A regional plant-protection service lends sprayers to village teams. They treat terraces and small orchards that no tractor can reach, and today they walk them with knapsack sprayers. The service wants a battery-powered crop-spraying multirotor drone, bought by tender at 400 a year. Bids are ranked on price.

Two people lift the drone off a covered pickup bed, where it rides lashed down by its landing gear. They make it ready without tools, although the propellers may come off for the road. It works in rain, dust and spray mist at up to 40 °C. It must not drip on neighbouring plots after shut-off. The service already owns chargers and packs, and stocks standard flat-fan tips.

The maker is a light-engineering firm that builds field sprayers. It assembles by hand and can pay for fifteen moulds at most.

| Item | Target or limit |
|---|---|
| Price without packs | 9,000 euros |
| Liquid carried | 10 L (10 kg) |
| Hover, full tank | 9 min, drawing 4.1 kW |
| Full thrust | at least 1.7 times take-off weight |
| Spray rate at 3 bar | at least 2 L/min |
| Swath, flying 1.5 m over the crop | at least 4 m |
| Size over turning rotors | at most 1.85 m square |
| Size packed for the road | at most 1.3 m square |
| Height on the ground | at most 350 mm |
| Mass with packs, tank empty | at most 17 kg |
| Hard landing, full tank, on one side's feet | 5 g |
| Packs | 44.4 V, 8 Ah, 96 × 258 × 41 mm, 1.95 kg each, with AS150U anti-spark plugs |
| Spray tips | for ISO 8169 holders, 15 mm flange |

---

**What the full tank asks for**

I plan on 14.8 kg with packs and 24.8 kg at take-off, which is 243 N. Four lift rotors then carry 61 N each in the hover. I size each for 120 N at full throttle.

- Arm root: the rotor stands 778 mm from the centre and the clamps end at 123 mm, so 120 N × 0.655 m = 79 N·m.
- Landing: 24.8 kg × 5 g on two feet is 608 N a foot.
- Energy: 4.1 kW for 9 min is 615 Wh. One pack holds 355 Wh and two hold 710 Wh, so it flies on two in parallel.

**Rotors, tank and arms**

| Choice | Taken | Rejected, and why |
|---|---|---|
| Rotors | Four lift rotors, four small trim rotors | Six lift rotors fit the span, but need two more pods, folds and controllers, the dearest assemblies. Four alone must change speed for every slosh of the tank, which disturbs the downwash on the spray. |
| Tank | Slung under the frame | On top it covers the lid over the packs and runs into the trim rotors' discs, which begin 63 mm from the middle line. Raised over it, they pass the 350 mm limit unless the legs are shortened, which brings the spray tips back near the ground. |
| Arm fold | Level, through 100° | Folding down, the rotor needs 256 mm below a fold that is 212 mm up. |
| Arm tube | 7075 aluminium | Carbon of the same size saves about 0.5 kg over four arms. By my estimate the mass limit can do without that, and bids are ranked on price. |

The lift rotors stand on a 1.1 m square with 540 mm propellers. The trim rotors stand on a 430 mm square, and 52 mm separates the discs in plan.

**Carrying 120 N through a folding arm**

The tube is 25 × 2 mm. Its section modulus is 770 mm³, so 79 N·m gives 102 MPa at the clamp. Each arm sits in two slit clamps between 3 mm plates that are 30 mm apart.

At the fold the moment is 120 N × 0.256 m = 31 N·m. Two 5 mm pins take it as a couple between lugs about 22 mm apart, roughly 700 N per lug and pin. One pin is the hinge. The other is a ball lock pin rated at 10 kN, pulled by hand. The same pin holds the arm folded. Its rating is for double shear; the bending in both pins, at least 700 N × 3 mm on 12.3 mm³ or 171 MPa, has still to be checked against their yield.

**Turning the rotors**

| Drive | Needed | Available |
|---|---|---|
| Lift rotor | about 1.65 N·m in the hover; × 120/61 = 3.2 N·m at full thrust | 2 N·m rated, 3.8 N·m peak |
| Trim rotor | 0.12 N·m at 7,500 rpm, for about 8 N | 0.12 N·m rated, 0.22 N·m peak |

Both are direct drive. Two trim rotors on one side, with the other two idling, give 2 × 8 N × 0.215 m = 3.4 N·m, which balances 10 kg of liquid shifted by 35 mm.

Each lift hub holds four separate blades on pivots between two plates. A damaged blade slides out after one screw is removed. The pod carries the motor above a shelf and its potted controller below. Cooling air enters through the bottom cover and leaves by the bell.

**Putting 10 L on the crop**

A lance hangs under each pod, so the nozzles stand 1.1 m apart without a boom. Four tips at 0.6 L/min use 2.4 L/min, and the bought diaphragm pump gives 3 L/min at 3 bar. A valve in each nozzle body shuts below 0.5 bar. A key holds each fan across the flight path.

The tank floor falls 1.2° to a sump in the nose, and moulded waists slow the slosh.

**Standing on the ground**

Four 18 × 1.5 mm legs splay by 14°. At 608 N the foot's lever to the socket is 48 mm: 29 N·m on 296 mm³ is 98 MPa. Two skids outboard of the feet catch a tilting machine, at about 11° sideways or 7° fore and aft. Sideways is the worse for the spray tips: their edge stands 379 mm outboard of the feet's, so it has come down by 379 mm × tan 11° = 74 mm when the skid touches. The lances are therefore only 49 mm long and hold the tips 83 mm over the ground. Lances of 104 mm would leave 28 mm, and the tips would touch first, from about 3° of rocking. Collars on the legs take the lashing straps.

**Pieces at 400 a year**

| Pieces | Material | Process and what it asks |
|---|---|---|
| Deck, lower plate, hub plates, outriggers | 7075 sheet | Laser cut, tapped; flat, so one outrigger turned over serves both sides |
| Arms, legs, skids | 7075 tube | Sawn, cross-drilled |
| Fold halves | 7075 | Milled; no mould spent |
| Pods, manifold | 6061 | Milled |
| Bells, carriers, lances, posts | 6061 | Turned |
| Root clamps, hose guides | 6061, 6063 | Sawn from extruded profile |
| Tank saddle, grip brackets | 5052 sheet | Cut and folded |
| Motor shafts, pivot bushes | 303 stainless | Turned |
| Blades, trim propellers, skid stays, tank arches | PA6-GF30 | Injection moulded |
| Tub, lid, antenna cap, corner inserts | ASA | Injection moulded, with draft |
| Tank | HDPE | Rotationally moulded; 3 mm wall, rounded edges |
| Nozzle bodies, caps, nuts | Acetal | Turned |
| Skid cushions | EPDM | Moulded |

That makes twelve moulds.

Bought parts include the motor windings and magnets, trim motors, bearings, pump, flow meter, valves, tips, flight controller, radar, radio and fasteners.

**Wires inside, hoses outside**

Two 12 AWG leads and a signal pair run inside each arm and through the bored fold. The 6 mm hoses run under the arms and through guides at the folds, so a leak there stays out of the arms' wiring.

**Assembly and service**

1. Build the motors into the pods, pot the controllers, then slide tubes and folds over the looms and bond them.
2. Set arms and legs on the lower plate. Add the tub and deck, and bolt through.
3. Fit skids, outriggers, manifold, pump and tank.
4. Fit the boards, then close the pods with covers and lances.
5. Strap in the packs, shut the lid and fit the propellers.

Four quarter-turn studs open the lid. The pack plugs sit outside at the tail and are the main switch.

**Check against the brief**

| Target | Verdict |
|---|---|
| Price | Not costed, which must be done before the bid; aluminium tube and plate, four lift drives and few moulds serve it |
| 10 L | About 10.3 L to the brim by calculation (1,284 cm² × 8.65 cm, less 0.8 L for waists and edges); too close for the moulding's scatter, so confirm by filling and lengthen the mould if short |
| 9 min at 4.1 kW | To be tested; it drains 615/710 = 87 per cent of the packs, and the service must say if they allow that |
| Thrust 1.7 times weight | 480/243 = 1.97 by calculation, 1.88 at 16 kg empty; to be tested on a thrust stand |
| 2 L/min | Met, 2.4 L/min at the tips' rating |
| 4 m swath | To be tested; 110° fans span 5.4 m from 1.5 m up, before downwash |
| 1.85 m square | Met, 1.64 m |
| 1.3 m packed | Met, 1.16 m with propellers off; 1.24 m by calculation with them on and their outer blades swung inward, which still needs a clip |
| 350 mm high | Met, 312 mm |
| Lifted by two people | A grip on each side; to be tried |
| Ready without tools | Met for arms, packs and lid; missed if the propellers have come off, as their screws take a hexagon key |
| 17 kg | 14.8 kg planned, though the aluminium parts may bring it to about 16 kg; to be weighed |
| 5 g landing | Legs hold by calculation, 98 MPa against a yield of about 500 MPa; sockets, plates and tank hangers still to be worked out; whole machine to be drop tested |
| Packs | Plugs match, but the posts' sleeves stand 258 mm apart and leave a pack no play; the posts must move outward |
| Tips | Met for the 15 mm flange, in a 15.5 mm bore; the key's slot for 8 mm flats is to be tried on the stocked tips |
| No drip; rain, dust and 40 °C | To be tested |
| Fifteen moulds | Met, twelve |

Weak spots still open:

- Trim rotors and pump take 0.45 kW of the 4.1 kW. The lift rotors' ideal hover power is 2.5 kW, so they need about 70 per cent efficiency, or 75 at 16 kg empty. At 50 per cent the hover lasts about 7 min and takes about 2.3 N·m a motor, over the 2 N·m rating. The 3.8 N·m peak then gives only about 1.65 times the take-off weight, so the propellers go on the thrust stand first. If they fall short of what the weighed machine needs, larger ones, with stronger motors to turn them, must make up for it within the 1.85 m. At 50 per cent that takes about 540 mm × 5.0 kW/3.65 kW = 740 mm, which fits only with the trim rotors moved inward. At 16 kg empty it takes about 800 mm; the lift rotors must then move inward too, which leaves room only for smaller trim rotors. The trim rotors' balancing moment, arm stress, motor torque, mass and packed size then have to be worked out again.
- Losing one lift rotor brings the aircraft down. The flight controller has a geofence to keep the aircraft over the plot, and must still be set to start the rotors only once the fence is drawn. Everyone stays outside by a distance that has still to be worked out from its height and speed.
- The short lances hold the spray tips only 0.18 m under the lift rotors' blades, where the downwash may disturb the fans more; the swath test has to show it. Stones and stubble taller than 83 mm still reach the tips. Once the machine has rocked sideways onto a skid, 83 mm − 74 mm = 9 mm is enough, so it still needs clear ground under the lances. I have yet to ask the service whether its teams can find that on the terraces.
- Nose up, as in braking, the pump may draw air with more than a litre left. The tank needs a deeper well round the pick-up, which isn't in the model yet.
- The packed size counts the propellers as off. Each hub screw needs fresh thread lock when refitted. The propellers must instead stay on for the road, turned until their blades stand at 45° to the sides of the square, with the two outer blades of each swung 30° inward. With the arms folded, those blades' pivots stand 548 mm from the middle line. The blades reach 253 mm × cos 75° = 65 mm further, and their edges 5 mm more, which makes 1.24 m over all. A clip must hold the blades there and keep the rotor from turning; its shape has still to be worked out and tried.

The model that follows still lacks the blade clips, the lid posts' move outward, the deeper tank well and any larger propellers that the stand may call for. I won't release it without the first three and the distance outside the fence, nor before the propellers pass on the stand.

design.py (build123d, millimetres) builds the pieces and their assembly, and ends with product, the parts list, where each made piece names the folder of its shop programs. Its other words: bodies: what moves as one, the first standing still; joins: how the copies of a body hold; joints: a tree, each at 0 in the pose drawn; stops: copies that meet at the end of a range; order: each copy with the way it comes from, and how far; show: about six seconds of the product at work; carries: the load of its use; yearly: how many are made in a year; spec: the ratings, loads, sizes and flows of such a product; drives: what moves each axis; tools: tool points with their payload; balances: it walks, flies, swims or balances; harnesses: wires and cables with their ends, holds and runs, cut to length; tolerances: datums, sizes and fits that matter, by piece. Part 1 of 4:

FILE: design.py
"""Crop-spraying multirotor, 10 litres: four folding arms with lift rotors and spray lances, four slim trim rotors on outriggers."""
import math

from build123d import *


# ---- Layout. The nose points to -y. Along an arm, x runs outward from the middle of the aircraft.
ARM_ANGLES = (315, 225, 135, 45)  # front right, front left, rear left, rear right
CORNERS = ((1, -1), (-1, -1), (-1, 1), (1, 1))
SPINS = (1, -1, 1, -1)  # lift rotors seen from above, 1 is anticlockwise; each trim rotor turns the other way
SIDES = (1, -1)
ARM_Z = 212
ROTOR_R = 778
FOLD_R = 522
TRIM_XY = 215
TRIM_POSES = (-52, 22, 10, -15)
DRAFT = 1
CLEAR = {3: 3.4, 4: 4.5, 5: 5.5}  # clearance holes, ISO 273
SINK_D = 6.8  # countersink for ISO 10642 M3

# ---- Arms
TUBE_D, TUBE_WALL = 25, 2
TUBE_START = 30
SPIGOT_D, SPIGOT_L, SPIGOT_BORE, SPIGOT_HOLLOW, SPIGOT_LEAD = 20.85, 30, 15, 28, 0.5  # bonded into the tubes
BUNG_L, BUNG_BORE, RUBBER_GRIP = 8, 9.5, 0.25
CLOCK_AT = 24  # the screw that clocks a spigot, from the tube's end
COLLAR_R, COLLAR_PITCH, COLLARS = 204, 142, 4
COLLAR_L, COLLAR_WALL, BOND_GAP = 13, 1.5, 0.1
FERRULE_D, FERRULE_L = 31, 4
FOLD_HALF, FOLD_W, FOLD_H = 22, 36, 28
FOLD_LAP, FOLD_CORNER, TONGUE_T, FOLD_PLAY, FOLD_GAP, FOLD_ANGLE = 6, 5, 16, 0.06, 0.3, 100
TONGUE_H, FOLD_BORE, FOLD_MOUTH = 28.6, 12, 0.8
PIN_D, PIN_Y = 5, FOLD_W / 2 - FOLD_CORNER
PIN_RUN, PIN_GRIP, PIN_GROOVE, PIN_CLIP_T = PIN_D - 0.04, FOLD_H + 0.2, 4, 0.7  # both pins slide in H7 holes; the groove is for DIN 6799 4
LOCK_TIP, LOCK_BALL, LOCK_OVER, LOCK_HEAD, LOCK_HEAD_H = 5.5, 1.6, 5.6, 14, 5
BALL_R, BALL_Z, BALL_SINK = (LOCK_OVER - LOCK_BALL) / 2, -PIN_GRIP - LOCK_BALL / 2, 0.4
STOW_X, STOW_Y = 2 * FOLD_CORNER * math.tan(math.radians(FOLD_ANGLE / 2)), FOLD_W / 2 + FOLD_CORNER
STOW_HOLE, EAR_T, EAR_FILLET = 5.2, 7.8, 4  # the ears' holes line up when the arm is folded, and take the lock pin
BUFFER_D, BUFFER_L, BUFFER_IN, BUFFER_Y = 5, 6, 5, -11
GUIDE_D, GUIDE_WALL, GUIDE_DROP = 31, 2, 30
GUIDE_Y, GUIDE_SEAM, GUIDE_SCREWS, KEY_HOLE = PIN_Y - GUIDE_D / 2, 0.3, (10.5, 17.5), 6.2
GUIDE_NOTCH, GUIDE_NOTCH_Y, GUIDE_NOTCH_H = 8, PIN_Y + GUIDE_Y, 8  # room for the pins' ends
RIM_W, RIM_T, RIM_TOP = 2.5, 3, 24

# ---- Centre frame
PLATE_T = 3
CLAMP_W, CLAMP_H, CLAMP_L, CLAMP_SLIT, CLAMP_BOLT = 43, 15, 22, 1.2, 17
CLAMP_AT = (42, 112)
ROOT_PIN_D, ROOT_PIN_L, ROOT_PIN_AT = 3, 10, 6.5
FLOOR_TOP, DECK_UNDER = ARM_Z - CLAMP_H, ARM_Z + CLAMP_H
FLOOR_UNDER, DECK_TOP = FLOOR_TOP - PLATE_T, DECK_UNDER + PLATE_T
FLOOR_QUARTER = ((42, 72), (69, 104), (122, 95), (122, 60), (150, 57))
DECK_W, DECK_L, DECK_CORNER, HUB_HOLE = 280, 311, 23, 54
DECK_WINDOWS = ((88, 30, 62, 34), (0, 88, 32, 20))  # middle and size
FLOOR_WINDOWS = ((108, 0, 30, 60), (0, 52, 20, 22), (57, 0, 16, 24))
TUB_SCREW, HANGER, GROMMET, LID_POST = (40, 143), (90, 146), (34, 93), (104, 137)
HANGER_D, HANGER_L, GROMMET_HOLE, GROMMET_BORE = 8, 15, 14, 10

# ---- Body
BODY_W, BODY_L, BODY_CORNER, WALL = 296, 320, 26, 2.2
BELLY_Z, BILGE_Z, SEAM_Z, BODY_TOP = 212.5, 234, 270, 281
BELLY_W, BELLY_L, LID_EDGE = 240, 312, 10
BILGE = ((0, 0), (0.22, 0.46), (0.57, 0.82), (1, 1))  # shares of the way up and out
LIP_T, LIP_H, LIP_PLAY = 1, 2, 0.15
SLOTS, SLOT_PITCH, SLOT_W, SLOT_Z = 24, 7, 4.4, (228, 267)
WINDOW_X, WINDOW_Z, WINDOW_FROM = (119, 143), (229, 265.5), 136
RADOME_D, RADOME_H, RADOME_Y, RADOME_HOLE = 110, 4.5, -85, 64
LID_POST_L, LID_POST_TAP, LID_RIB_X = BODY_TOP - WALL - DECK_TOP, 9, 39.5
STUD_D, STUD_L, STUD_HOLE, STUD_SEAT, STUD_PIN_D, STUD_PIN_L, STUD_PIN_AT = 6, 12, 6.5, 1.6, 2, 12, 8.2  # depths count from the lid's top
RETAINER_ROOM = (11, 2.5)
POST_SLEEVE = (16, 4, 44)  # diameter, and from where to where it cushions a pack
FILTER = (170, 37, 6)

# ---- Outriggers
POST_AT, POST_D, POST_SCREW, POST_TAP = (124, 146), 14, 3.5, 7.5
OUTRIGGER_Z, OUTRIGGER_T, OUTRIGGER_PAD = 255, 4, 26
INSERT_AT, INSERT_T, INSERT_W, INSERT_BACK, INSERT_H = (127, 148), 1.5, 26, 12, 37
POST_L = OUTRIGGER_Z - DECK_TOP
TRIM_D, TRIM_L, TRIM_SCREW = 22, 44, 4.5
TRIM_Z = OUTRIGGER_Z + OUTRIGGER_T
TRIM_CAP_D, TRIM_CAP_L, TRIM_CAP_FLOOR = 18, 11, 2
STUB_D, STUB_L, STUB_FLAT, TRIM_HUB_D, TRIM_HUB_Z = 6, 2.8, 2.4, 12, (-2.5, 5)

# ---- Pods. Heights count from the pod's underside
POD_Z, POD_D, POD_H, POD_PAD = 195, 82, 36, 27
POD_AXIS, POD_BLEND = ARM_Z - POD_Z, 2 * math.degrees(math.atan(POD_PAD / POD_D))
STEP_D, STEP_H, WELL_D, BAY_D = 78, 2, 75, 70
SHELF_UNDER, SHELF_TOP, SHELF_HOLE = 14, 17, 16
CABLE_HOLE, CABLE_HOLE_Z, CABLE_SLOT, CABLE_SLOT_W, CABLE_SEAL = 12, 15.5, (26, 28), 13, (38, 43)
COVER_SCREW_R, COVER_TAP = 38, 7
AIR_D, AIR_ANGLE = 9, 158
GUARD_D, GUARD_H = 83, 6.5
BEARING_BORE, BEARING_RACE, BEARING_D, BEARING_W = 8, 11.5, 19, 6  # 698-2RS C3
PRELOAD_GAP, PRELOAD_WAVE, PRELOAD_CRESTS = 0.6, (8.2, 11, 0.2, 0.8), 3
CARRIER_Z, CARRIER_TOP, CARRIER_FLANGE, CARRIER_SCREW_R, CARRIER_TAP = 16.5, 40, 38, 13, 7
UPPER_BEARING_Z = 33
STATOR_D, STATOR_BORE, STATOR_Z, STATOR_H, STATOR_SLOTS, END_TURNS = 62, 32, 21, 18, 24, 3
MAGNET_T, POLES, RING_BORE, RING_D, RING_Z = 2.5, 28, 68, 72, 20.5
BELL_Z, BELL_T, BELL_D, BELL_SEAT = 43, 3, 81, 42
DOME_D, DOME_FLAT, DOME_TOP, SHAFT_TOP = 27, 21, 55, 54.5
VENTS, VENT_R, VENT_D = 6, 23, 13
DOWEL_D, DOWEL_L, DOWEL_IN, DOWEL_R = 3, 10, 6, 7.3
DOWEL_TIGHT, DOWEL_LOOSE, DOWEL_PILOT = DOWEL_D - 0.03, DOWEL_D + 0.1, DOWEL_D - 0.5
PHASE_X, PHASE_Y, PHASE_RUN, PHASE_RIM, PHASE_LEAN, PHASE_LEAD = -20, 10, 9, 2.8, 20, 11
PHASE_WAYS = ((0, 1), (-1, 0), (0, -1))  # the way each phase lead leaves its pad
ESC_D, ESC_SCREW, ESC_NOTCH, ESC_NOTCH_W, BOARD_T, PAD_T = 68, (-14, 24.3), 22, 14, 1.6, 0.5
ESC_INLET, ESC_SIGNAL, ESC_CANS = (16.2, 3.1), (14, 8), ((22.6, 13.4), (10.8, 24.6), (-2.8, 25.9))
CAN_D, CAN_POCKET, CAN_FLOOR, POTTING_H, POTTING_SKIN = 10, 12, 1, 5.5, 1

# ---- Propellers
HUB_BASE, HUB_T, HUB_ARM_W, HUB_MIDDLE, PIVOT_R = 5, 3, 12, 20, 17
BUSH_D, BUSH_L, WASHER_T, EYE_D, EYE_T = 8, 11.7, 0.5, 17, 10  # a tall eye with an even wall; it leaves 0.7 for the wave washer
BLADE_WAVE = (8.4, 15, 0.25, 0.9)  # bore, diameter, thickness, height
BUSH_Z = DOME_TOP + HUB_BASE
BLADE_Z = BUSH_Z + WASHER_T + EYE_T / 2
BLADE_SWING = (-90, 90)  # the last degrees are free only once the next blade is folded the same way
PROP_PITCH, TRIM_PITCH, EDGE_T, CAMBER = 190, 115, 0.9, 0.04
# radius, chord, thickness, and how far the section has turned from shank to aerofoil
BLADE_ROWS = ((20, 15, 4.4, 0), (32, 15, 4.4, 0.05), (52, 20, 4.3, 0.5), (78, 31, 4.1, 0.9), (108, 41, 4, 1), (140, 44, 3.7, 1), (175, 41, 3.2, 1), (210, 34, 2.6, 1), (238, 25, 2.1, 1), (258, 16, 1.6, 1), (270, 7, 1.2, 1))
TRIM_ROWS = ((4.2, 7, 3.4, 0), (14, 9, 3.2, 0.25), (30, 15, 2.8, 0.65), (50, 22, 2.5, 1), (75, 24, 2.2, 1), (100, 22, 1.9, 1), (125, 17, 1.6, 1), (142, 11, 1.3, 1), (152, 5, 1.1, 1))

# ---- Lances. Heights count from the floor
LANCE_D, LANCE_BORE, LANCE_TOP, LANCE_END, LANCE_THREAD = 12, 6, 177, 128, 18  # short, so that the skids touch the ground before the tips
FLANGE_D, FLANGE_T, FLANGE_SCREW_R, HEAD_D, HEAD_SOCKET, HEAD_BORE = 30, 3, 11, 15, 12, 3.5
INLET_Z, INLET_FACE, INLET_TAP, BARB_X, BARB_END = 187, 5.8, 5.2, 12.5, 180
NUT_D, NUT_TOP, FINE_PITCH = 15.5, 145, 1
NOZZLE_TOP, NOZZLE_D, NOZZLE_FOOT, NOZZLE_END, NOZZLE_BORE, NOZZLE_TAP, NOZZLE_CORE = 135, 17, 96, 90, 8, 127.2, 125.6
LANCE_RING, TIP_FLANGE, TIP_SEAL_T = (5, 3), 2, 1.5  # both seals are squeezed by a fifth
CAP_D, CAP_THREAD, CAP_TAP, CAP_SEAT, CAP_END, CAP_HOLE = 24, 20, 88.5, 87, 84, 12.5
TIP_FLANGE_D, TIP_D, TIP_FLATS, TIP_L = 15, 12, 8, 9  # flat-fan tip for ISO 8169 holders
TIP_BORE, KEY_T, KEY_PLAY, KEY_NOTCH, KEY_NOTCH_H = 15.5, 5, 0.25, 4, 3
VALVE_Z, VALVE_FACE = 120.5, 7.2
VALVE_THREAD, VALVE_PITCH, VALVE_TAP, VALVE_CORE, VALVE_DEPTH = 6, 0.75, 5.3, 5.2, 6.6
VALVE_FEED, VALVE_DRAIN, VALVE_THROAT, CHAMBER_TOP = (1.7, 2), (-2.4, 3), 2.5, 115  # x and diameter of the ways to and from the valve

# ---- Landing gear
LEG_D, LEG_WALL, LEG_Y, LEG_SPLAY = 18, 1.5, 77, 14
FOOT_X, FOOT_H = 183, 4
FOOT_Z = FOOT_H * math.cos(math.radians(LEG_SPLAY)) + (LEG_D / 2 - 1) * math.sin(math.radians(LEG_SPLAY))
LEG_L, LEG_SCREW_AT, LEG_COLLAR_AT, LEG_COLLAR_L, STAY_AT = 220, 205, 125, 18, 8  # along the leg, from the tube's lower end
SOCKET_X, SOCKET_W, SOCKET_BOLT = (108, 147), 25, (113.5, 7)
STAY_REACH, STAY_STEP, STAY_D, STAY_WALL = 76, 30, (23, 28), 3.2
SLEEVE_NUT_D, SLEEVE_NUT_L, SKID_HOLE = 7, 20, 7.3
SKID_D, SKID_WALL, SKID_L, SKID_COLLAR_Y = 25, 1.5, 400, 135
BUMPER_D, BUMPER_L, BUMPER_END = 33, 32, 5
GRIP_AT, GRIP_D, GRIP_WALL, GRIP_L = (168, 132), 28, 1, 110
GRIP_RING, GRIP_WEB, GRIP_T, GRIP_SCREWS = 34, (124, 149), 3, (-41, 0, 41)

# ---- Tank and pump
TANK_W, TANK_Z, TANK_WALL = 246, (71, 171), 3
TANK_Y = (-250, 306)  # the length that holds 10 litres
TANK_CORNER, TANK_SHOULDER, TANK_BILGE, TANK_CROWN = 68, 34, 22, 850
SUMP_Y, SUMP_D, SUMP_Z, TANK_FALL, TANK_EDGE = -200, 54, 67, 1.2, 6  # the crowned floor falls to a sump in the nose
WAISTS, WAIST_W, THROAT_W = (-65, 120), 10, 86  # baffles moulded in from both sides
DRAIN_Y, DRAIN_HOLE, DRAIN_THREAD, DRAIN_FLANGE, DRAIN_GAP = -190, 14, 10, 2, 0.8
TANK_PAD, TANK_GAP, TANK_PLAY = (120, 100, 3), 2, 1.5  # room for the moulding's scatter and swelling
NECK_Y, NECK_D, NECK_H, NECK_PITCH, NECK_FLANGE = 232, 64, 24, 4, 74
NECK_LEDGE, CAP_SEAL_T, CAP_GAP = 4, 2, 1.6
BEAD_R, BEAD_H, BEAD_X, BEAD_Y = 12, 5, 24, 80.7  # two beads hold the tank fore and aft by the saddle
TANK_SCREW_Z, NUTSERT_D, NUTSERT_L, NUTSERT_LIP, RADAR_EAR = 122, 8, 10, 1, 25
SHOULDER_D, SHOULDER_L, ARCH_SLOT = 5, 7, (10, 5.3)
PICKUP_Y, PICKUP_D, PICKUP_HOLE, PICKUP_TURN, PICKUP_ARM = -208, 14, 18, 35, 16
STRAP_X, STRAP_W, STRAP_T, BELT_Z, BELT_W = 43, 9, 1, 110, 5
ARCH_DEPTH, ARCH_WALL, ARCH_LEG_T, ARCH_DRAFT = 20, 3, 3.8, 0.6
ARCH_TOP, ARCH_SIDE = DECK_UNDER - HANGER_L, TANK_W / 2 + NUTSERT_LIP + TANK_PLAY
ARCH_TOP_X, ARCH_KNEE_Z, ARCH_END_Z, ARCH_SEAT_X = 109, 138, 114, 76
ARCH_SPAN, ARCH_RISE, ARCH_SPRING = 105, 39, 167
SADDLE_W, SADDLE_SIDE, SADDLE_T, SADDLE_EAR, SADDLE_EAR_W, SADDLE_Z = 143, 120, 1.5, 86, 90, TANK_Z[1] + TANK_GAP
SADDLE_SCREW, SADDLE_NOTCH, SADDLE_SLOT, SADDLE_TOP = (80, 36), (44, 181), (13, 6), FLOOR_UNDER - 0.5
HOSE_Z, HOSE_D, SUCTION_D = 186, 6, 8
MANIFOLD_AF, MANIFOLD_H, MANIFOLD_SCREW, MANIFOLD_INLET, PORT_TAP, PORT_DEPTH = 36, 2 * (FLOOR_UNDER - HOSE_Z), 12, (8.8, 25), 7, 15.5
G18, G18_PITCH = 9.73, 0.907  # pipe thread G1/8, ISO 228
FITTING_L, METER_END, METER_NUT = 19, 64, (13, 4)
PUMP_Y, PUMP_Z, PUMP_SCREWS, PUMP_SEAT, PUMP_IN, PUMP_OUT = 117, 194, ((-19, 11), (8, -11)), -14, -36, 89

# ---- Electrics
PACK, PACK_AT, PACK_PAD, PACK_SHIELD = (96, 258, 41), (91, 0), 3, 0.5
PACK_STRAPS, PACK_STRAP_W = (-113, 113), 16
PACK_LEAD, LEAD_NOTCH = (60, 262), 14  # x and z
PDB_W, PDB_Y, PDB_POST, PDB_SCREWS = 80, (48, 152), 6, ((21.5, 75), (32, 146))
PDB_TOP = DECK_TOP + PDB_POST + BOARD_T
PACK_SOCKET, PLUG, PLUG_NOSE, PLUG_PITCH, SOCKET_L = (13.5, 157), (24, 28, 14.5), 12, 13, 24  # Amass AS150U
SOCKET_HOLE, SOCKET_PIN_AT = 5, 18
ARM_SOCKETS, THROTTLE_SOCKET_Y = (9, -9, -27, 27), 65
TRIM_SOCKETS, PILOT_SOCKETS = ((32, 78), (-32, 78), (-32, 127), (32, 127)), ((-10, 81), (10, 81))
PUMP_SOCKET, FLOW_SOCKET, RADAR_SOCKET = (32, 113), (-32, 108), (-32, 116)
PILOT_NETS = ([f"PWM{k}" for k in range(1, 10)] + ["GND"], ["+5V", "VSENSE", "ISENSE", "FLOW", "TX", "RX", "GND"])
VOLTS, LIFT_AMPS, TRIM_AMPS, PUMP_AMPS = 44.4, 20.5, 2.3, 0.9  # steady draw with a full tank
PHASE_AMPS, PHASE_RMS = 31, 25.3  # in a lift motor's winding at 1.65 N m and 4200 rpm
TRAY_W, TRAY_Y, TRAY_T, TRAY_POST, TRAY_SCREWS = 78, (-136, 26), 1.5, 25, ((33, 0), (22, -130))
TRAY_TOP = DECK_TOP + TRAY_POST + TRAY_T
PILOT, PILOT_Y = (54, 60, 15), -8
PILOT_PORTS = ((-10, 1, 10), (10, 1, 7), (0, -1, 6), (16, -1, 3))  # x, front or rear, pins
GNSS_D, GNSS_H, GNSS_Y = 50, 14, -102
RECEIVER, RECEIVER_Y, TRAY_HOLE = (24, 32, 9), -60, (12, -64, 14)
AERIAL_D, AERIAL_L, AERIAL_TOP, AERIAL_OFF, AERIAL_AT, AERIAL_CLIP_T = 8, 70, 12, 30, 80, 4  # a quarter wave behind each front leg
COAX_SLEEVE_D = 2.4
TRIM_ESC, TRIM_ESC_AT = (28, 14, 6), (68, 140)

ADD, CUT = Mode.ADD, Mode.SUBTRACT
UP, DOWN = (0, 0, 1), (0, 0, -1)
SLOPE = math.tan(math.radians(DRAFT))


# ---- Patterns and features

def polar(r, angle):
    return r * math.cos(math.radians(angle)), r * math.sin(math.radians(angle))


def ring_of(count, r, start=0):
    return [polar(r, start + 360 * k / count) for k in range(count)]


def four(x, y):
    """A point and its images in both middle planes."""
    return list(dict.fromkeys((sx * x, sy * y) for sx, sy in CORNERS))


def both(points):
    return [(s * x, y) for x, y in points for s in SIDES]


def sleeve(bore, d, z0, z1, edge=0.0):
    """Half section of a plain ring, its outer edges broken."""
    outer = [(d / 2 - edge, z1), (d / 2, z1 - edge), (d / 2, z0 + edge), (d / 2 - edge, z0)] if edge else [(d / 2, z1), (d / 2, z0)]
    return [(bore / 2, z1), *outer, (bore / 2, z0)]


def outline(points, plane=Plane.XY, corner=0.0):
    """A closed sketch. A third number makes an arc of that radius up to its point, clockwise if positive."""
    with BuildSketch(plane) as sketch:
        with BuildLine():
            for a, b in zip(points, [*points[1:], points[0]]):
                RadiusArc(a[:2], b[:2], b[2]) if len(b) > 2 else Line(a[:2], b)
        make_face()
        if corner:
            fillet(sketch.vertices(), corner)
    return sketch.sketch


def oblong(x0, x1, y0, y1):
    (x0, x1), (y0, y1) = sorted((x0, x1)), sorted((y0, y1))
    return [(x0, y0), (x1, y0), (x1, y1), (x0, y1)]


def turned(profile, mode=ADD):
    revolve(outline(profile, Plane.XZ), Axis.Z, mode=mode)


def rod(d, start, length, along=UP, mode=ADD, draft=0.0):
    """A cylinder, or with draft a cone that narrows away from its start."""
    plane, narrow = Plane(start, z_dir=along), length * math.tan(math.radians(draft))
    add(Solid.make_cone(d / 2, d / 2 - narrow, length, plane) if draft else Solid.make_cylinder(d / 2, length, plane), mode=mode)


def hole(d, start, depth, along=DOWN, draft=0.0):
    rod(d, start, depth, along, CUT, draft)


def holes(d, points, z, depth, along=DOWN):
    if points:
        add([Solid.make_cylinder(d / 2, depth, Plane((*point, z), z_dir=along)) for point in points], mode=CUT)


PITCH = {3: 0.5, 4: 0.7, 5: 0.8, 6: 1}
TAP_RUNOUT = 3  # pitches of drilled hole under a blind thread


def tapped(d, start, depth, along=DOWN):
    hole(d, start, depth, along)
    hole(d - PITCH[d], start, depth + TAP_RUNOUT * PITCH[d], along)


def countersunk(start, depth, along):
    hole(CLEAR[3], start, depth, along)
    hole(SINK_D, start, (SINK_D - CLEAR[3]) / 2, along, 45)


def block(x0, x1, y0, y1, z0, z1, mode=ADD, corner=0.0):
    extrude(outline(oblong(x0, x1, y0, y1), Plane.XY.offset(z0), corner), z1 - z0, mode=mode)


def hexagon(flats, z0, z1, mode=ADD):
    extrude(outline(ring_of(6, flats / math.sqrt(3)), Plane.XY.offset(z0)), z1 - z0, mode=mode)


def solid_of(profile):
    with BuildPart() as piece:
        turned(profile)
    return piece.part


CLAMP_BOLTS = [tuple(Vector(r, s * CLAMP_BOLT).rotate(Axis.Z, a))[:2] for a in ARM_ANGLES for r in CLAMP_AT for s in SIDES]
SOCKET_BOLTS = [p for s in SIDES for p in four(SOCKET_BOLT[0], LEG_Y + s * SOCKET_BOLT[1])]
FRAME_BOLTS = CLAMP_BOLTS + SOCKET_BOLTS
HANGERS, PUMP_POSTS = four(*HANGER), [(x, PUMP_Y + y) for x, y in PUMP_SCREWS]
POST_HOLES = both([(POST_SCREW, 0)])
POST_BOLTS = [(x + dx, y) for x, y in four(*POST_AT) for dx, _ in POST_HOLES]
TRIM_HOLES = both([(TRIM_SCREW, 0)])
GRIP_HOLES = [(sum(GRIP_WEB) / 2, y) for y in GRIP_SCREWS]
MANIFOLD_HOLES = both([(MANIFOLD_SCREW, 0)])
DECK_THREADS = both(PDB_SCREWS + TRAY_SCREWS)
FLOOR_THREADS = both(GRIP_HOLES) + four(*SADDLE_SCREW) + MANIFOLD_HOLES
OUTRIGGER_TIP = Vector(TRIM_XY - POST_AT[0], TRIM_XY - POST_AT[1])
TRIM_HEADING = math.degrees(math.atan2(OUTRIGGER_TIP.Y, OUTRIGGER_TIP.X))
OUTRIGGER_HOLES = POST_HOLES + [(OUTRIGGER_TIP.X + x, OUTRIGGER_TIP.Y) for x, _ in TRIM_HOLES]
COVER_HOLES, CARRIER_HOLES = ring_of(4, COVER_SCREW_R, 45), ring_of(4, CARRIER_SCREW_R, 45)
FLANGE_HOLES, FLANGE_THREADS = ring_of(3, FLANGE_SCREW_R), ring_of(3, FLANGE_SCREW_R, 180)
ESC_HOLES, CANS = ([(x, s * y) for x, y in points for s in SIDES] for points in ([ESC_SCREW], ESC_CANS))
PHASE_PADS = [(PHASE_X, dy * PHASE_Y) for _, dy in PHASE_WAYS]
PHASE_HOLES = [(x + PHASE_RUN * dx, y + PHASE_RUN * dy) for (x, y), (dx, dy) in zip(PHASE_PADS, PHASE_WAYS)]
SHELF_WINDOWS = PHASE_HOLES + [polar(PHASE_RUN - PHASE_X, s * AIR_ANGLE) for s in SIDES]
AIR_INLETS = [*SHELF_WINDOWS, (CABLE_SLOT[1], 0)]
HUB_HOLES, DOWEL_HOLES = [*ring_of(4, PIVOT_R), (0, 0)], ring_of(2, DOWEL_R, 45)
LEG_FRAME = Pos(FOOT_X, 0, FOOT_Z) * Rot(0, -LEG_SPLAY, 0)  # z runs up a right-hand leg


# ---- Centre frame

def make_deck():
    with BuildPart() as deck:
        with BuildSketch():
            RectangleRounded(DECK_W, DECK_L, DECK_CORNER)
            Circle(HUB_HOLE / 2, mode=CUT)  # the arm cables rise here
            for x, y, w, l in DECK_WINDOWS:
                with Locations(four(x, y)):
                    RectangleRounded(w, l, 8, mode=CUT)
            with Locations(both([(PACK_AT[0] + s * (PACK[0] + STRAP_T) / 2, y) for s in SIDES for y in PACK_STRAPS])):
                SlotOverall(PACK_STRAP_W + 4, 3, rotation=90, mode=CUT)
            for d, points in ((CLEAR[4], FRAME_BOLTS + HANGERS + four(*LID_POST)), (CLEAR[3], four(*TUB_SCREW) + POST_BOLTS), (GROMMET_HOLE, both([GROMMET])), (3, DECK_THREADS), (4, PUMP_POSTS)):
                with Locations(points):
                    Circle(d / 2, mode=CUT)
        extrude(amount=PLATE_T)
    return deck.part


def make_lower_plate():
    half = [*FLOOR_QUARTER, *[(x, -y) for x, y in reversed(FLOOR_QUARTER)]]
    with BuildPart() as plate:
        with BuildSketch():
            add(outline(half + [(-x, -y) for x, y in half], corner=4))
            for x, y, w, l in FLOOR_WINDOWS:
                with Locations(four(x, y)):
                    RectangleRounded(w, l, 6, mode=CUT)
            for d, points in ((CLEAR[4], FRAME_BOLTS), (3, FLOOR_THREADS)):
                with Locations(points):
                    Circle(d / 2, mode=CUT)
        extrude(amount=PLATE_T)
    return plate.part


def clamp_section():
    with BuildSketch() as section:
        RectangleRounded(CLAMP_W, 2 * CLAMP_H, 0.8)
        Circle(TUBE_D / 2, mode=CUT)
    return section.sketch


def make_root_clamp():
    """Slit block between the plates, drawn shut by a frame bolt; the tube lies along z. A spring pin sets its angle and reach."""
    with BuildPart() as clamp:
        extrude(clamp_section(), CLAMP_L / 2, both=True)
        block(0, CLAMP_W, -CLAMP_SLIT / 2, CLAMP_SLIT / 2, -CLAMP_L, CLAMP_L, CUT)
        for s in SIDES:
            hole(CLEAR[4], (s * CLAMP_BOLT, CLAMP_H, 0), 2 * CLAMP_H, (0, -1, 0))
        hole(ROOT_PIN_D, (0, 0, ROOT_PIN_AT), CLAMP_W, (-1, 0, 0))
    return clamp.part


# ---- Arms

INNER_L = FOLD_R - FOLD_HALF - TUBE_START
OUTER_L = ROTOR_R - POD_D / 2 - FOLD_R - FOLD_HALF
INNER_CLOCKS, OUTER_CLOCKS = [INNER_L - CLOCK_AT], [CLOCK_AT, OUTER_L - CLOCK_AT]
ROOT_PINS = [r + ROOT_PIN_AT - TUBE_START for r in CLAMP_AT]
ARM_COLLAR = sleeve(TUBE_D + BOND_GAP, TUBE_D + 2 * COLLAR_WALL, -COLLAR_L / 2, COLLAR_L / 2, 0.4)
FOLD_FERRULE = sleeve(TUBE_D + BOND_GAP, FERRULE_D, -FERRULE_L / 2, FERRULE_L / 2, 0.4)


def arm_tube(length, clocks, pins=()):
    with BuildPart() as tube:
        rod(TUBE_D, (0, 0, 0), length, (1, 0, 0))
        hole(TUBE_D - 2 * TUBE_WALL, (0, 0, 0), length, (1, 0, 0))
        holes(CLEAR[3], [(x, 0) for x in clocks], TUBE_D / 2, TUBE_D / 2)
        for x in pins:
            hole(ROOT_PIN_D, (x, 0, 0), TUBE_D, (0, -1, 0))
    return tube.part


def make_inner_arm():
    return arm_tube(INNER_L, INNER_CLOCKS, ROOT_PINS)


def make_outer_arm():
    return arm_tube(OUTER_L, OUTER_CLOCKS)


def make_arm_collar():
    """Guards the tube against chafing; the outermost one also takes a hose tie."""
    return solid_of(ARM_COLLAR)


def make_fold_ferrule():
    """Hoops the tube's end where the spigot levers on it."""
    return solid_of(FOLD_FERRULE)


def spigot(x, z, way):
    """The hollow stub that an arm tube is bonded on, with its lead-in and clocking thread."""
    along, lead = (way, 0, 0), x + way * (SPIGOT_L - SPIGOT_LEAD)
    rod(SPIGOT_D, (x, 0, z), SPIGOT_L - SPIGOT_LEAD, along)
    rod(SPIGOT_D, (lead, 0, z), SPIGOT_LEAD, along, draft=45)
    hole(SPIGOT_BORE, (x + way * (SPIGOT_L - SPIGOT_HOLLOW), 0, z), SPIGOT_L, along)
    hole(3, (x + way * CLOCK_AT, 0, z), SPIGOT_D / 2, UP)


def stow_ear(way, height, grooves):
    """A rib on the hinge's side, grooved to pass that of the other half. Its nose is the stop of the folded arm."""
    x, side, out = way * (STOW_X - FOLD_CORNER), FOLD_W / 2, STOW_Y + FOLD_CORNER
    extrude(outline([(x, side), (way * FOLD_HALF, side), (way * FOLD_HALF, out), (way * STOW_X, out), (x, STOW_Y, -way * FOLD_CORNER)]), height / 2, both=True)
    for low, high in grooves:
        extrude(outline(oblong(side, 2 * out, low, high), Plane.YZ, EAR_FILLET), FOLD_HALF, both=True, mode=CUT)
    hole(STOW_HOLE, (way * STOW_X, STOW_Y, height / 2), height)


def make_fold_fork():
    """Inner half of the fold: the hinge pin stands at +y, the lock pin at -y. The pins alone place the tongue; a rubber buffer takes up their play."""
    floor = -FOLD_LAP - FOLD_GAP
    with BuildPart() as fork:
        block(-FOLD_HALF, FOLD_LAP, -FOLD_W / 2, FOLD_W / 2, -FOLD_H / 2, FOLD_H / 2)
        fillet(fork.edges().filter_by(Axis.Z).group_by(Axis.X)[-1], FOLD_CORNER)
        block(floor, FOLD_LAP, -FOLD_W, FOLD_W, -TONGUE_T / 2, TONGUE_T / 2, CUT)
        stow_ear(-1, FOLD_H, [(-TONGUE_T / 2, TONGUE_T / 2)])
        spigot(-FOLD_HALF, 0, -1)
        hole(FOLD_BORE, (0, 0, 0), FOLD_HALF + SPIGOT_L, (-1, 0, 0))
        hole(FOLD_BORE + 2 * FOLD_MOUTH, (floor, 0, 0), FOLD_MOUTH, (-1, 0, 0), 45)
        hole(BUFFER_D, (floor, BUFFER_Y, 0), BUFFER_IN, (-1, 0, 0))
        holes(PIN_D, [(0, PIN_Y), (0, -PIN_Y)], FOLD_H / 2, FOLD_H)
        holes(3, [(-x, GUIDE_Y) for x in GUIDE_SCREWS], 0, FOLD_H / 2)
    return fork.part


def make_fold_tongue():
    with BuildPart() as tongue:
        block(-FOLD_LAP, FOLD_HALF, -FOLD_W / 2, FOLD_W / 2, FOLD_PLAY - TONGUE_T / 2, TONGUE_T / 2 - FOLD_PLAY)
        fillet(tongue.edges().filter_by(Axis.Z).group_by(Axis.X)[0], FOLD_CORNER)
        block(FOLD_LAP + FOLD_GAP, FOLD_HALF, -FOLD_W / 2, FOLD_W / 2, -TONGUE_H / 2, TONGUE_H / 2)
        stow_ear(1, TONGUE_H, [(s * EAR_T / 2, s * TONGUE_H) for s in SIDES])
        spigot(FOLD_HALF, 0, 1)
        hole(FOLD_BORE, (-FOLD_LAP, 0, 0), FOLD_HALF + SPIGOT_L, (1, 0, 0))
        hole(FOLD_BORE + 2 * FOLD_MOUTH, (-FOLD_LAP, 0, 0), FOLD_MOUTH, (1, 0, 0), 45)
        holes(PIN_D, [(0, PIN_Y), (0, -PIN_Y)], FOLD_H / 2, FOLD_H)
        holes(3, [(x, GUIDE_Y) for x in GUIDE_SCREWS], 0, TONGUE_H / 2)
    return tongue.part


def make_hinge_pin():
    groove = -PIN_GRIP - PIN_CLIP_T - 0.05
    with BuildPart() as pin:
        turned([(0, 1.5), (3.7, 1.5), (4, 1.2), (4, 0), *shank(PIN_RUN, 1.3 - groove)])
        turned(sleeve(PIN_GROOVE, 2 * PIN_D, groove, -PIN_GRIP), CUT)
    return pin.part


def make_lock_pin():
    """Two balls under the lower lug keep it in until its button is pressed."""
    r, h = LOCK_HEAD / 2, LOCK_HEAD_H
    with BuildPart() as pin:
        turned([(0, h + 2), (3, h + 2), (3, h), (r, h), (r, h - 1.5), (4, h - 3), (4, 0), *shank(PIN_RUN, PIN_GRIP + LOCK_TIP)])
        hole(LOCK_BALL + 0.06, (-PIN_D, 0, BALL_Z), 2 * PIN_D, (1, 0, 0))
    return pin.part


def make_fold_buffer():
    r = BUFFER_D / 2 + 0.1
    return solid_of([(0, -BUFFER_IN), (r - 0.4, -BUFFER_IN), (r, 0.4 - BUFFER_IN), (r, -1.5), (r - 1, BUFFER_L - BUFFER_IN), (0, BUFFER_L - BUFFER_IN)])


def make_hose_guide():
    """One hangs under each half of the fold and keeps the hose out of it; x = z = 0 is the middle of the fold."""
    with BuildPart() as guide:
        for inset, mode in ((0, ADD), (GUIDE_WALL, CUT)):
            r, top = GUIDE_D / 2 - inset, -FOLD_H / 2 - inset
            with BuildSketch(Plane.YZ.offset(GUIDE_SEAM)) as section:
                add(outline([(-r, top), (r, top), (r, -GUIDE_DROP), (0, -GUIDE_DROP - r, r), (-r, -GUIDE_DROP, r)]))
                fillet(section.vertices().group_by(Axis.Y)[-1], 7 - inset)
            extrude(amount=FOLD_HALF - GUIDE_SEAM, mode=mode)
        holes(CLEAR[3], [(x, 0) for x in GUIDE_SCREWS], 0, GUIDE_DROP)
        holes(KEY_HOLE, [(x, 0) for x in GUIDE_SCREWS], -GUIDE_DROP, GUIDE_D)
        holes(GUIDE_NOTCH, [(0, s * GUIDE_NOTCH_Y) for s in SIDES], -FOLD_H / 2, GUIDE_NOTCH_H)
    return guide.part


def make_guide_rim():
    """A rubber scuff strip round the outer end of a hose guide."""
    r, out, top = GUIDE_D / 2, GUIDE_D / 2 + RIM_W, GUIDE_DROP - RIM_TOP
    with BuildPart() as rim:
        extrude(outline([(r, top), (out, top), (out, 0), (0, -out, out), (-out, 0, out), (-out, top), (-r, top), (-r, 0), (0, -r, -r), (r, 0, -r)]), RIM_T, dir=UP)
    return rim.part


# ---- Pods and lift motors

def make_pod():
    """Motor well above the shelf, controller bay below; the spigot points to +x."""
    r = POD_D / 2
    with BuildPart() as pod:
        plan = [(r, -POD_PAD / 2), (r, POD_PAD / 2), polar(r, POD_BLEND), (-r, 0, -r), (*polar(r, -POD_BLEND), -r)]
        extrude(outline(plan, Plane.XY.offset(PLATE_T)), POD_H - PLATE_T)
        rod(STEP_D, (0, 0, POD_H), STEP_H)
        spigot(r, POD_AXIS, 1)
        hole(WELL_D, (0, 0, SHELF_TOP), POD_H, UP)
        hole(CARRIER_FLANGE, (0, 0, CARRIER_Z), POD_H, UP)
        hole(BAY_D, (0, 0, SHELF_UNDER), POD_H)
        hole(SHELF_HOLE, (0, 0, 0), POD_H, UP)
        with BuildSketch(Plane.XY.offset(SHELF_UNDER)):
            SlotCenterPoint((sum(CABLE_SLOT) / 2, 0), (CABLE_SLOT[1], 0), CABLE_SLOT_W)
        extrude(amount=SHELF_TOP - SHELF_UNDER, mode=CUT)
        hole(CABLE_HOLE, (CABLE_SLOT[1], 0, CABLE_HOLE_Z), SPIGOT_L, (1, 0, 0))
        holes(AIR_D, SHELF_WINDOWS, SHELF_TOP, SHELF_TOP)
        holes(3, ESC_HOLES, SHELF_TOP, SHELF_TOP)
        for x, y in CARRIER_HOLES:
            countersunk((x, y, SHELF_UNDER), SHELF_TOP - SHELF_UNDER, UP)
        for x, y in COVER_HOLES:
            tapped(3, (x, y, PLATE_T), COVER_TAP, UP)
    return pod.part


def make_pod_cover():
    """Water drains here. Air enters beside the potted controller, passes the shelf and the stator, and leaves by the bell."""
    with BuildPart() as cover:
        rod(POD_D, (0, 0, 0), PLATE_T)
        holes(CLEAR[3], COVER_HOLES, PLATE_T, PLATE_T)
        holes(3, FLANGE_THREADS, PLATE_T, PLATE_T)
        holes(AIR_D, AIR_INLETS, PLATE_T, PLATE_T)
        holes(CAN_POCKET, CANS, PLATE_T, PLATE_T - CAN_FLOOR)
    return cover.part


GUARD_RING = sleeve(STEP_D + BOND_GAP, GUARD_D, POD_H, POD_H + GUARD_H, 0.4)
UPPER_BEARING_TOP = UPPER_BEARING_Z + BEARING_W
CARRIER_OUTSIDE = [(CARRIER_FLANGE / 2 - 0.32, CARRIER_Z), (CARRIER_FLANGE / 2 - 0.02, CARRIER_Z + 0.3), (CARRIER_FLANGE / 2 - 0.02, STATOR_Z),
                   (STATOR_BORE / 2 - 0.02, STATOR_Z), (STATOR_BORE / 2 - 0.02, CARRIER_TOP - 0.4), (STATOR_BORE / 2 - 0.42, CARRIER_TOP)]
CARRIER_INSIDE = [(BEARING_D / 2 + 0.3, CARRIER_Z), (BEARING_D / 2, CARRIER_Z + 0.5), (BEARING_D / 2, UPPER_BEARING_TOP), (SHELF_HOLE / 2, UPPER_BEARING_TOP), (SHELF_HOLE / 2, CARRIER_TOP)]
BEARING_SPACER = sleeve(SHELF_HOLE, BEARING_D - 0.1, CARRIER_Z + BEARING_W, UPPER_BEARING_Z, 0.3)
ROTOR_RING = sleeve(RING_BORE, RING_D, RING_Z, BELL_Z, 0.3)
CLIP_GROOVE, CLIP_SLOT, CLIP_T = 7.6, 0.9, 0.8  # DIN 471, 8 x 0.8
SHAFT_END, SHAFT_COLLAR, SHAFT_SLIP, SHAFT_PRESS, SHAFT_TAP = 14.4, 11, 7.97, 8.03, 11  # the shaft slides through both bearings; retaining compound cures under the preload
SHAFT_SHOULDER = UPPER_BEARING_TOP + PRELOAD_GAP
SHAFT_LOWER = [(0, SHAFT_END), (3.6, SHAFT_END), (SHAFT_SLIP / 2, SHAFT_END + 0.4), (SHAFT_SLIP / 2, SHAFT_SHOULDER), (SHAFT_COLLAR / 2, SHAFT_SHOULDER)]
SHAFT_UPPER = [(0, SHAFT_TOP), (3.7, SHAFT_TOP), (SHAFT_PRESS / 2, SHAFT_TOP - 0.8), (SHAFT_PRESS / 2, BELL_SEAT), (SHAFT_COLLAR / 2, BELL_SEAT)]
BELL_LIP, BELL_LIP_BORE = 40, 63
BELL_UNDER = [(RING_BORE / 2 - 0.42, BELL_LIP), (RING_BORE / 2 - 0.02, BELL_LIP + 0.4), (RING_BORE / 2 - 0.02, BELL_Z), (BELL_D / 2, BELL_Z)]
BELL_OVER = [(DOME_FLAT / 2, DOME_TOP), (DOME_D / 2, DOME_TOP - 7, 10), (DOME_D / 2, BELL_Z + BELL_T), (BELL_D / 2 - 1, BELL_Z + BELL_T), (BELL_D / 2, BELL_Z + BELL_T - 1)]
BELL_INSIDE = [(BELL_LIP_BORE / 2, BELL_LIP), (BELL_LIP_BORE / 2, BELL_SEAT), (BEARING_BORE / 2, BELL_SEAT), (BEARING_BORE / 2, DOME_TOP)]


def make_guard_ring():
    """Narrows the gap under the bell's rim against spray."""
    return solid_of(GUARD_RING)


def make_stator_carrier():
    with BuildPart() as carrier:
        turned(CARRIER_OUTSIDE + CARRIER_INSIDE[::-1])
        for x, y in CARRIER_HOLES:
            tapped(3, (x, y, CARRIER_Z), CARRIER_TAP, UP)
    return carrier.part


def make_bearing_spacer():
    return solid_of(BEARING_SPACER)


def make_rotor_ring():
    return solid_of(ROTOR_RING)


def make_motor_shaft():
    with BuildPart() as shaft:
        turned(SHAFT_LOWER + SHAFT_UPPER[::-1])
        turned(sleeve(CLIP_GROOVE, SHAFT_COLLAR, CARRIER_Z - CLIP_SLOT, CARRIER_Z), CUT)
        tapped(4, (0, 0, SHAFT_TOP), SHAFT_TAP)
    return shaft.part


def make_motor_bell():
    with BuildPart() as bell:
        turned(BELL_OVER + BELL_UNDER[::-1] + BELL_INSIDE)
        holes(VENT_D, ring_of(VENTS, VENT_R), DOME_TOP, DOME_TOP)
        holes(DOWEL_TIGHT, DOWEL_HOLES, DOME_TOP, DOWEL_IN)
        holes(DOWEL_PILOT, DOWEL_HOLES, DOME_TOP, DOME_TOP)
    return bell.part


def make_stator_core():
    with BuildPart() as core:
        with BuildSketch(Plane.XY.offset(STATOR_Z)):
            Circle(STATOR_D / 2)
            Circle(STATOR_D / 2 - 1.2, mode=CUT)
            with PolarLocations(STATOR_D / 2, STATOR_SLOTS, 180 / STATOR_SLOTS):
                Rectangle(4, 1.8, mode=CUT)  # slot openings
            with PolarLocations(24.5, STATOR_SLOTS):
                Rectangle(11.4, 2.4)  # teeth
            Circle(19.5)
            Circle(STATOR_BORE / 2, mode=CUT)
        extrude(amount=STATOR_H)
    return core.part


def make_stator_winding():
    with BuildPart() as winding:
        with Locations((0, 0, STATOR_Z + STATOR_H / 2)), PolarLocations(25, STATOR_SLOTS):
            Box(8.6, 5, STATOR_H + 2 * END_TURNS - 1)
            Box(8.6, 2.4, STATOR_H, mode=CUT)
        turned(sleeve(44, 56, STATOR_Z - END_TURNS, STATOR_Z - 1))  # links from coil to coil
    return winding.part


def make_rotor_magnets():
    """Single arc magnets, bonded one by one; drawn joined at their feet"""
    with BuildPart() as magnets:
        turned(sleeve(RING_BORE - 2 * MAGNET_T, RING_BORE - 0.06, STATOR_Z, STATOR_Z + STATOR_H))
        with Locations((0, 0, STATOR_Z + STATOR_H / 2 + 1)), PolarLocations(RING_BORE / 2, POLES):
            Box(3 * MAGNET_T, 1.2, STATOR_H, mode=CUT)
    return magnets.part


def esc_outline(thickness):
    with BuildPart() as board:
        with BuildSketch():
            Circle(ESC_D / 2)
            add(outline(oblong(ESC_NOTCH, ESC_D, -ESC_NOTCH_W / 2, ESC_NOTCH_W / 2), corner=2), mode=CUT)
            add(outline(oblong(-ESC_D, PHASE_X - PHASE_RIM, -ESC_D, ESC_D)), mode=CUT)  # the phase leads come down past this edge and its corners
            for s in SIDES:
                add(outline(oblong(-ESC_D, PHASE_X + 1.5, s * (PHASE_Y + PHASE_RIM), s * ESC_D), corner=1), mode=CUT)
        extrude(amount=thickness)
        holes(3.2, ESC_HOLES, thickness, thickness)
    return board.part


def make_speed_controller():
    return esc_outline(BOARD_T)


def make_thermal_pad():
    return esc_outline(PAD_T)


def make_potting():
    """Cast on the board in a removable dam, over all parts and the leads' joints. Wells keep the screws free, so that the controller can be changed."""
    with BuildPart() as potting:
        add(esc_outline(POTTING_H))
        rim = potting.faces().sort_by(Axis.Z)[0].outer_wire()
        extrude(Face(rim.offset_2d(-POTTING_SKIN)), POTTING_H - POTTING_SKIN, UP, mode=CUT)  # it fills this room between the parts
        holes(KEY_HOLE + 1, ESC_HOLES, POTTING_H, POTTING_H)
        holes(CAN_D, CANS, POTTING_H, POTTING_H)
    return potting.part


# ---- Propellers

def hub_cross(thickness, pivot_hole, dowels):
    with BuildPart() as plate:
        with BuildSketch() as cross:
            for angle in (0, 90):
                SlotCenterToCenter(2 * PIVOT_R, HUB_ARM_W, rotation=angle)
            fillet([v for v in cross.vertices() if max(abs(v.X), abs(v.Y)) < HUB_ARM_W], HUB_MIDDLE / 2)
        extrude(amount=thickness)
        for d, points in ((pivot_hole, HUB_HOLES[:4]), (CLEAR[4], HUB_HOLES[4:]), (DOWEL_LOOSE, dowels)):
            holes(d, points, thickness, thickness)
    return plate.part


def make_lower_hub_plate():
    return hub_cross(HUB_BASE, 4, DOWEL_HOLES)


def make_upper_hub_plate():
    return hub_cross(HUB_T, CLEAR[4], [])


PIVOT_BUSH = sleeve(4.1, BUSH_D - 0.1, 0, BUSH_L, 0.2)


def make_pivot_bush():
    return solid_of(PIVOT_BUSH)


def aerofoil(row, pitch, hand):
    """Points of a blade's section from leading to trailing edge: y, the camber line's height, half the thickness."""
    r, chord, thick, blend = row
    rise, points = blend * min(pitch / (2 * math.pi * r), 0.45), []
    for s in (0, 0.08, 0.2, 0.4, 0.6, 0.8, 1):
        foil = EDGE_T + (thick - EDGE_T) * math.sin(math.pi * s ** 0.7)
        middle = chord * (rise * (0.5 - s) + blend * CAMBER * 4 * s * (1 - s))
        points.append((hand * chord * (0.5 - s), middle, (blend * foil + (1 - blend) * thick) / 2))
    return points


def blade_body(rows, pitch, hand, shift=0.0):
    """A twisted blade along +x; hand 1 lifts when it turns anticlockwise."""
    sections = []
    for row in rows:
        points = aerofoil(row, pitch, hand)
        x, ends = row[0] - shift, (points[0], points[-1])
        back, face = ([Vector(x, y * (1 - 0.2 * points[0][2] / row[1]), z + s * t) for y, z, t in points] for s in SIDES)
        nose, tail = (Vector(x, y, z) for y, z, _ in ends)
        lands = [(back[-1], tail), (tail, face[-1]), (face[0], nose), (nose, back[0])]
        lines = [Edge.make_line(a, b) for a, b in lands]
        sections.append(Wire([Edge.make_spline(back, parameters=list(range(7))), *lines[:2], Edge.make_spline(face[::-1], parameters=list(range(7))), *lines[2:]]))
    return Solid.make_loft(sections)


def lift_blade(hand):
    """The origin is the pivot."""
    with BuildPart() as blade:
        turned([(0, EYE_T / 2), (EYE_D / 2 - 0.03, EYE_T / 2), (EYE_D / 2, 0.3), (EYE_D / 2 - 0.04, -EYE_T / 2), (0, -EYE_T / 2)])
        add(blade_body(BLADE_ROWS, PROP_PITCH, hand, PIVOT_R))
        hole(BUSH_D + 0.1, (0, 0, EYE_T), 2 * EYE_T)
    return blade.part


def make_ccw_blade():
    return lift_blade(1)


def make_cw_blade():
    return lift_blade(-1)


def trim_propeller(hand):
    with BuildPart() as propeller:
        low, high = TRIM_HUB_Z
        turned([(0, high), (TRIM_HUB_D / 2 - 0.2, high), (TRIM_HUB_D / 2, 0.3), (TRIM_HUB_D / 2 - 0.1, low), (0, low)])
        with PolarLocations(0, 2):
            add(blade_body(TRIM_ROWS, TRIM_PITCH, hand))
        extrude(flatted(STUB_D + 0.1, STUB_FLAT + 0.05, low), STUB_L + 0.2, mode=CUT)
        hole(CLEAR[3], (0, 0, high), high - low)
    return propeller.part


def flatted(d, flat, z):
    with BuildSketch(Plane.XY.offset(z)) as sketch:
        Circle(d / 2)
        add(outline(oblong(-d, d, flat, d)), mode=CUT)
    return sketch.sketch


def make_ccw_trim_propeller():
    return trim_propeller(1)


def make_cw_trim_propeller():
    return trim_propeller(-1)


# ---- Outriggers

def make_outrigger():
    """Flat, so that one piece turned over serves both sides; the origin is on its post."""
    with BuildPart() as arm:
        with BuildSketch():
            SlotCenterPoint(OUTRIGGER_TIP / 2, OUTRIGGER_TIP, POST_D)
            with Locations(OUTRIGGER_TIP):
                Circle(OUTRIGGER_PAD / 2)
        extrude(amount=OUTRIGGER_T)
        holes(CLEAR[3], OUTRIGGER_HOLES, OUTRIGGER_T, OUTRIGGER_T)
    return arm.part


OUTRIGGER_POST = sleeve(0, POST_D, 0, POST_L, 0.3)
MOTOR_CAP = [(0, -TRIM_CAP_L), (TRIM_CAP_D / 2 - 0.5, -TRIM_CAP_L), (TRIM_CAP_D / 2, 0.5 - TRIM_CAP_L), (TRIM_CAP_D / 2, 0), (0, 0)]


def make_outrigger_post():
    with BuildPart() as post:
        turned(OUTRIGGER_POST)
        for x, y in POST_HOLES:
            tapped(3, (x, y, 0), POST_TAP, UP)
            tapped(3, (x, y, POST_L), POST_TAP)
    return post.part

def make_motor_cap():
    with BuildPart() as cap:
        turned(MOTOR_CAP)
        holes(CLEAR[3], TRIM_HOLES, 0, TRIM_CAP_L)
        holes(KEY_HOLE, TRIM_HOLES, -TRIM_CAP_FLOOR, TRIM_CAP_L)
    return cap.part


def make_corner_insert():
    """The dark recess behind an outrigger's window, open toward +y."""
    with BuildPart() as insert:
        extrude(outline(oblong(-INSERT_W / 2, INSERT_W / 2, -INSERT_BACK, -1), corner=1), INSERT_H, taper=0.6)
        room = oblong(2.3 - INSERT_W / 2, INSERT_W / 2 - 2.3, 2.3 - INSERT_BACK, INSERT_BACK)
        extrude(outline(room, Plane.XY.offset(INSERT_T), 1.5), INSERT_H, taper=-0.6, mode=CUT)
        with BuildSketch(Plane.XY.offset(INSERT_T)):  # clears the post on either side of the body
            with Locations((0, POST_AT[1] - INSERT_AT[1])):
                SlotCenterToCenter(2 * (INSERT_AT[0] - POST_AT[0]), POST_D + 0.6)
        extrude(amount=-INSERT_T, mode=CUT)
    return insert.part


def make_trim_motor_stator():
    with BuildPart() as stator:
        turned([(0, 0), (TRIM_D / 2, 0), (TRIM_D / 2, 6), (8.5, 6), (8.5, TRIM_L - 8), (2, TRIM_L - 8), (2, 7), (0, 7)])
        holes(3, TRIM_HOLES, 0, 5.5, UP)
    return stator.part


def make_trim_motor_rotor():
    with BuildPart() as rotor:
        turned([(0, 7), (1.98, 7), (1.98, TRIM_L - 7), (8.9, TRIM_L - 7), (8.9, 6.5), (TRIM_D / 2, 6.5), (TRIM_D / 2, TRIM_L - 1), (TRIM_D / 2 - 1, TRIM_L), (0, TRIM_L)])
        extrude(flatted(STUB_D, STUB_FLAT, TRIM_L), STUB_L)
        hole(3, (0, 0, TRIM_L + STUB_L), 9)
    return rotor.part


# ---- Body

def plan(z, w, l, inset=0.0):
    """The body's outline seen from above."""
    with BuildSketch(Plane.XY.offset(z)) as sketch:
        RectangleRounded(w - 2 * inset, l - 2 * inset, BODY_CORNER - inset)
    return sketch.sketch


def tub_form(inset):
    """The tub's skin, or with an inset the room inside it: a flat belly, a bilge in three strakes and drafted sides."""
    lean, w, z = 2 * (SEAM_Z - BILGE_Z) * SLOPE, BELLY_W + 1.6 * inset, BELLY_Z + inset
    sections = [plan(z + (BILGE_Z - z) * up, w + (BODY_W - lean - w) * out, BELLY_L + (BODY_L - lean - BELLY_L) * out, inset) for up, out in BILGE]
    return Solid.make_loft([section.wire() for section in [*sections, plan(SEAM_Z, BODY_W, BODY_L, inset)]], ruled=True)


def tub_openings(end):
    """The outrigger windows, with the grille in the nose (-1); the tail (1) has ways for the packs' leads and plugs"""
    slots = [oblong(x - SLOT_W / 2, x + SLOT_W / 2, *SLOT_Z) for x in [(k - (SLOTS - 1) / 2) * SLOT_PITCH for k in range(SLOTS)]]
    plugs, r = PACK_SOCKET[0] + PLUG[0] / 2 + 1, LEAD_NOTCH / 2
    ways = [oblong(-plugs, plugs, PDB_TOP - 1, PDB_TOP + PLUG[2] + 1), *[oblong(x - r, x + r, z + 1 - r, SEAM_Z + 1) for x, z in both([PACK_LEAD])]]
    grille = [outline(points, Plane.XZ.offset(BODY_L / 2 - 5)).face() for points in (slots if end < 0 else ways)]
    windows = [outline(oblong(s * WINDOW_X[0], s * WINDOW_X[1], *WINDOW_Z), Plane.XZ.offset(WINDOW_FROM), 3).face() for s in SIDES]
    with BuildPart() as openings:
        extrude(grille, 12, taper=-DRAFT)
        extrude(windows, BODY_L / 2 + 7 - WINDOW_FROM, taper=-DRAFT)
    return openings.part.rotate(Axis.Z, 90 * (1 + end))


def belly_openings():
    """The arms, their clamps and the leg sockets lie half sunk in the belly."""
    reach, r = CLAMP_AT[1] + CLAMP_L / 2 + 1.5, TUBE_D / 2 + COLLAR_WALL + 0.6
    with BuildPart() as openings:
        for angle in ARM_ANGLES[:2]:
            across = Plane((0, 0, ARM_Z), x_dir=(*polar(1, angle + 90), 0), z_dir=(*polar(1, angle), 0))
            extrude(outline([(-r - 0.2, -2), polar(r, 175), (*polar(r, 5), r), (r + 0.2, -2)], across), BODY_L * 0.7, both=True)
            belly = Plane((0, 0, BELLY_Z - 1), x_dir=(*polar(1, angle), 0), z_dir=UP)
            extrude(outline(oblong(-reach, reach, -CLAMP_W / 2 - 1.5, CLAMP_W / 2 + 1.5), belly, 2), 6, taper=3)
        for sx, sy in CORNERS:
            window = oblong(sx * (SOCKET_X[0] - 16), sx * (SOCKET_X[1] - 3), sy * (LEG_Y - SOCKET_W / 2 - 2), sy * (LEG_Y + SOCKET_W / 2 + 2))
            extrude(outline(window, Plane.XY.offset(BELLY_Z - 1), 2), BILGE_Z - BELLY_Z, taper=3)
    return openings.part


def make_body_tub():
    with BuildPart() as tub:
        add(tub_form(0))
        add(tub_form(WALL), mode=CUT)
        extrude(plan(SEAM_Z - LIP_H - LIP_PLAY, BODY_W, BODY_L, WALL - LIP_T - LIP_PLAY), 2 * LIP_H, mode=CUT)  # rebate for the lid
        holes(HANGER_D + 2, HANGERS + PUMP_POSTS, BELLY_Z, 2 * WALL, UP)
        holes(GROMMET_HOLE + 2, both([GROMMET]), BELLY_Z, WALL, UP)
        for x, y in four(*TUB_SCREW):
            rod(6.4, (x, y, BELLY_Z + WALL), DECK_UNDER - BELLY_Z - WALL, draft=DRAFT)
            hole(2.35, (x, y, DECK_UNDER), DECK_UNDER - BELLY_Z - WALL - 1, draft=0.5)
        add([belly_openings(), *[tub_openings(end) for end in SIDES]], mode=CUT)
    return tub.part


def lid_form(inset):
    with BuildPart() as form:
        extrude(plan(SEAM_Z, BODY_W, BODY_L, inset), BODY_TOP - SEAM_Z - inset, taper=DRAFT)
        fillet(form.faces().sort_by(Axis.Z)[-1].edges(), LID_EDGE - inset)
    return form.part


def make_body_lid():
    ceiling = BODY_TOP - WALL
    with BuildPart() as lid:
        add(lid_form(0))
        extrude(plan(SEAM_Z, BODY_W, BODY_L, WALL - LIP_T), -LIP_H)
        extrude(plan(SEAM_Z, BODY_W, BODY_L, WALL), -LIP_H, mode=CUT)
        add(lid_form(WALL), mode=CUT)
        for s in SIDES:
            rib = oblong(s * LID_RIB_X - 0.65, s * LID_RIB_X + 0.65, LID_EDGE + 2 - BODY_L / 2, BODY_L / 2 - LID_EDGE - 2)
            extrude(outline(rib, Plane((0, 0, ceiling), x_dir=(1, 0, 0), z_dir=DOWN)), 4, taper=DRAFT)
        holes(STUD_HOLE + 0.5, four(*LID_POST), BODY_TOP, WALL)
        hole(RADOME_HOLE, (0, RADOME_Y, BODY_TOP), WALL)
    return lid.part


LID_PILLAR = sleeve(0, POST_D, 0, LID_POST_L, 0.3)
STUD_PIN_Z = LID_POST_L + WALL - STUD_PIN_AT
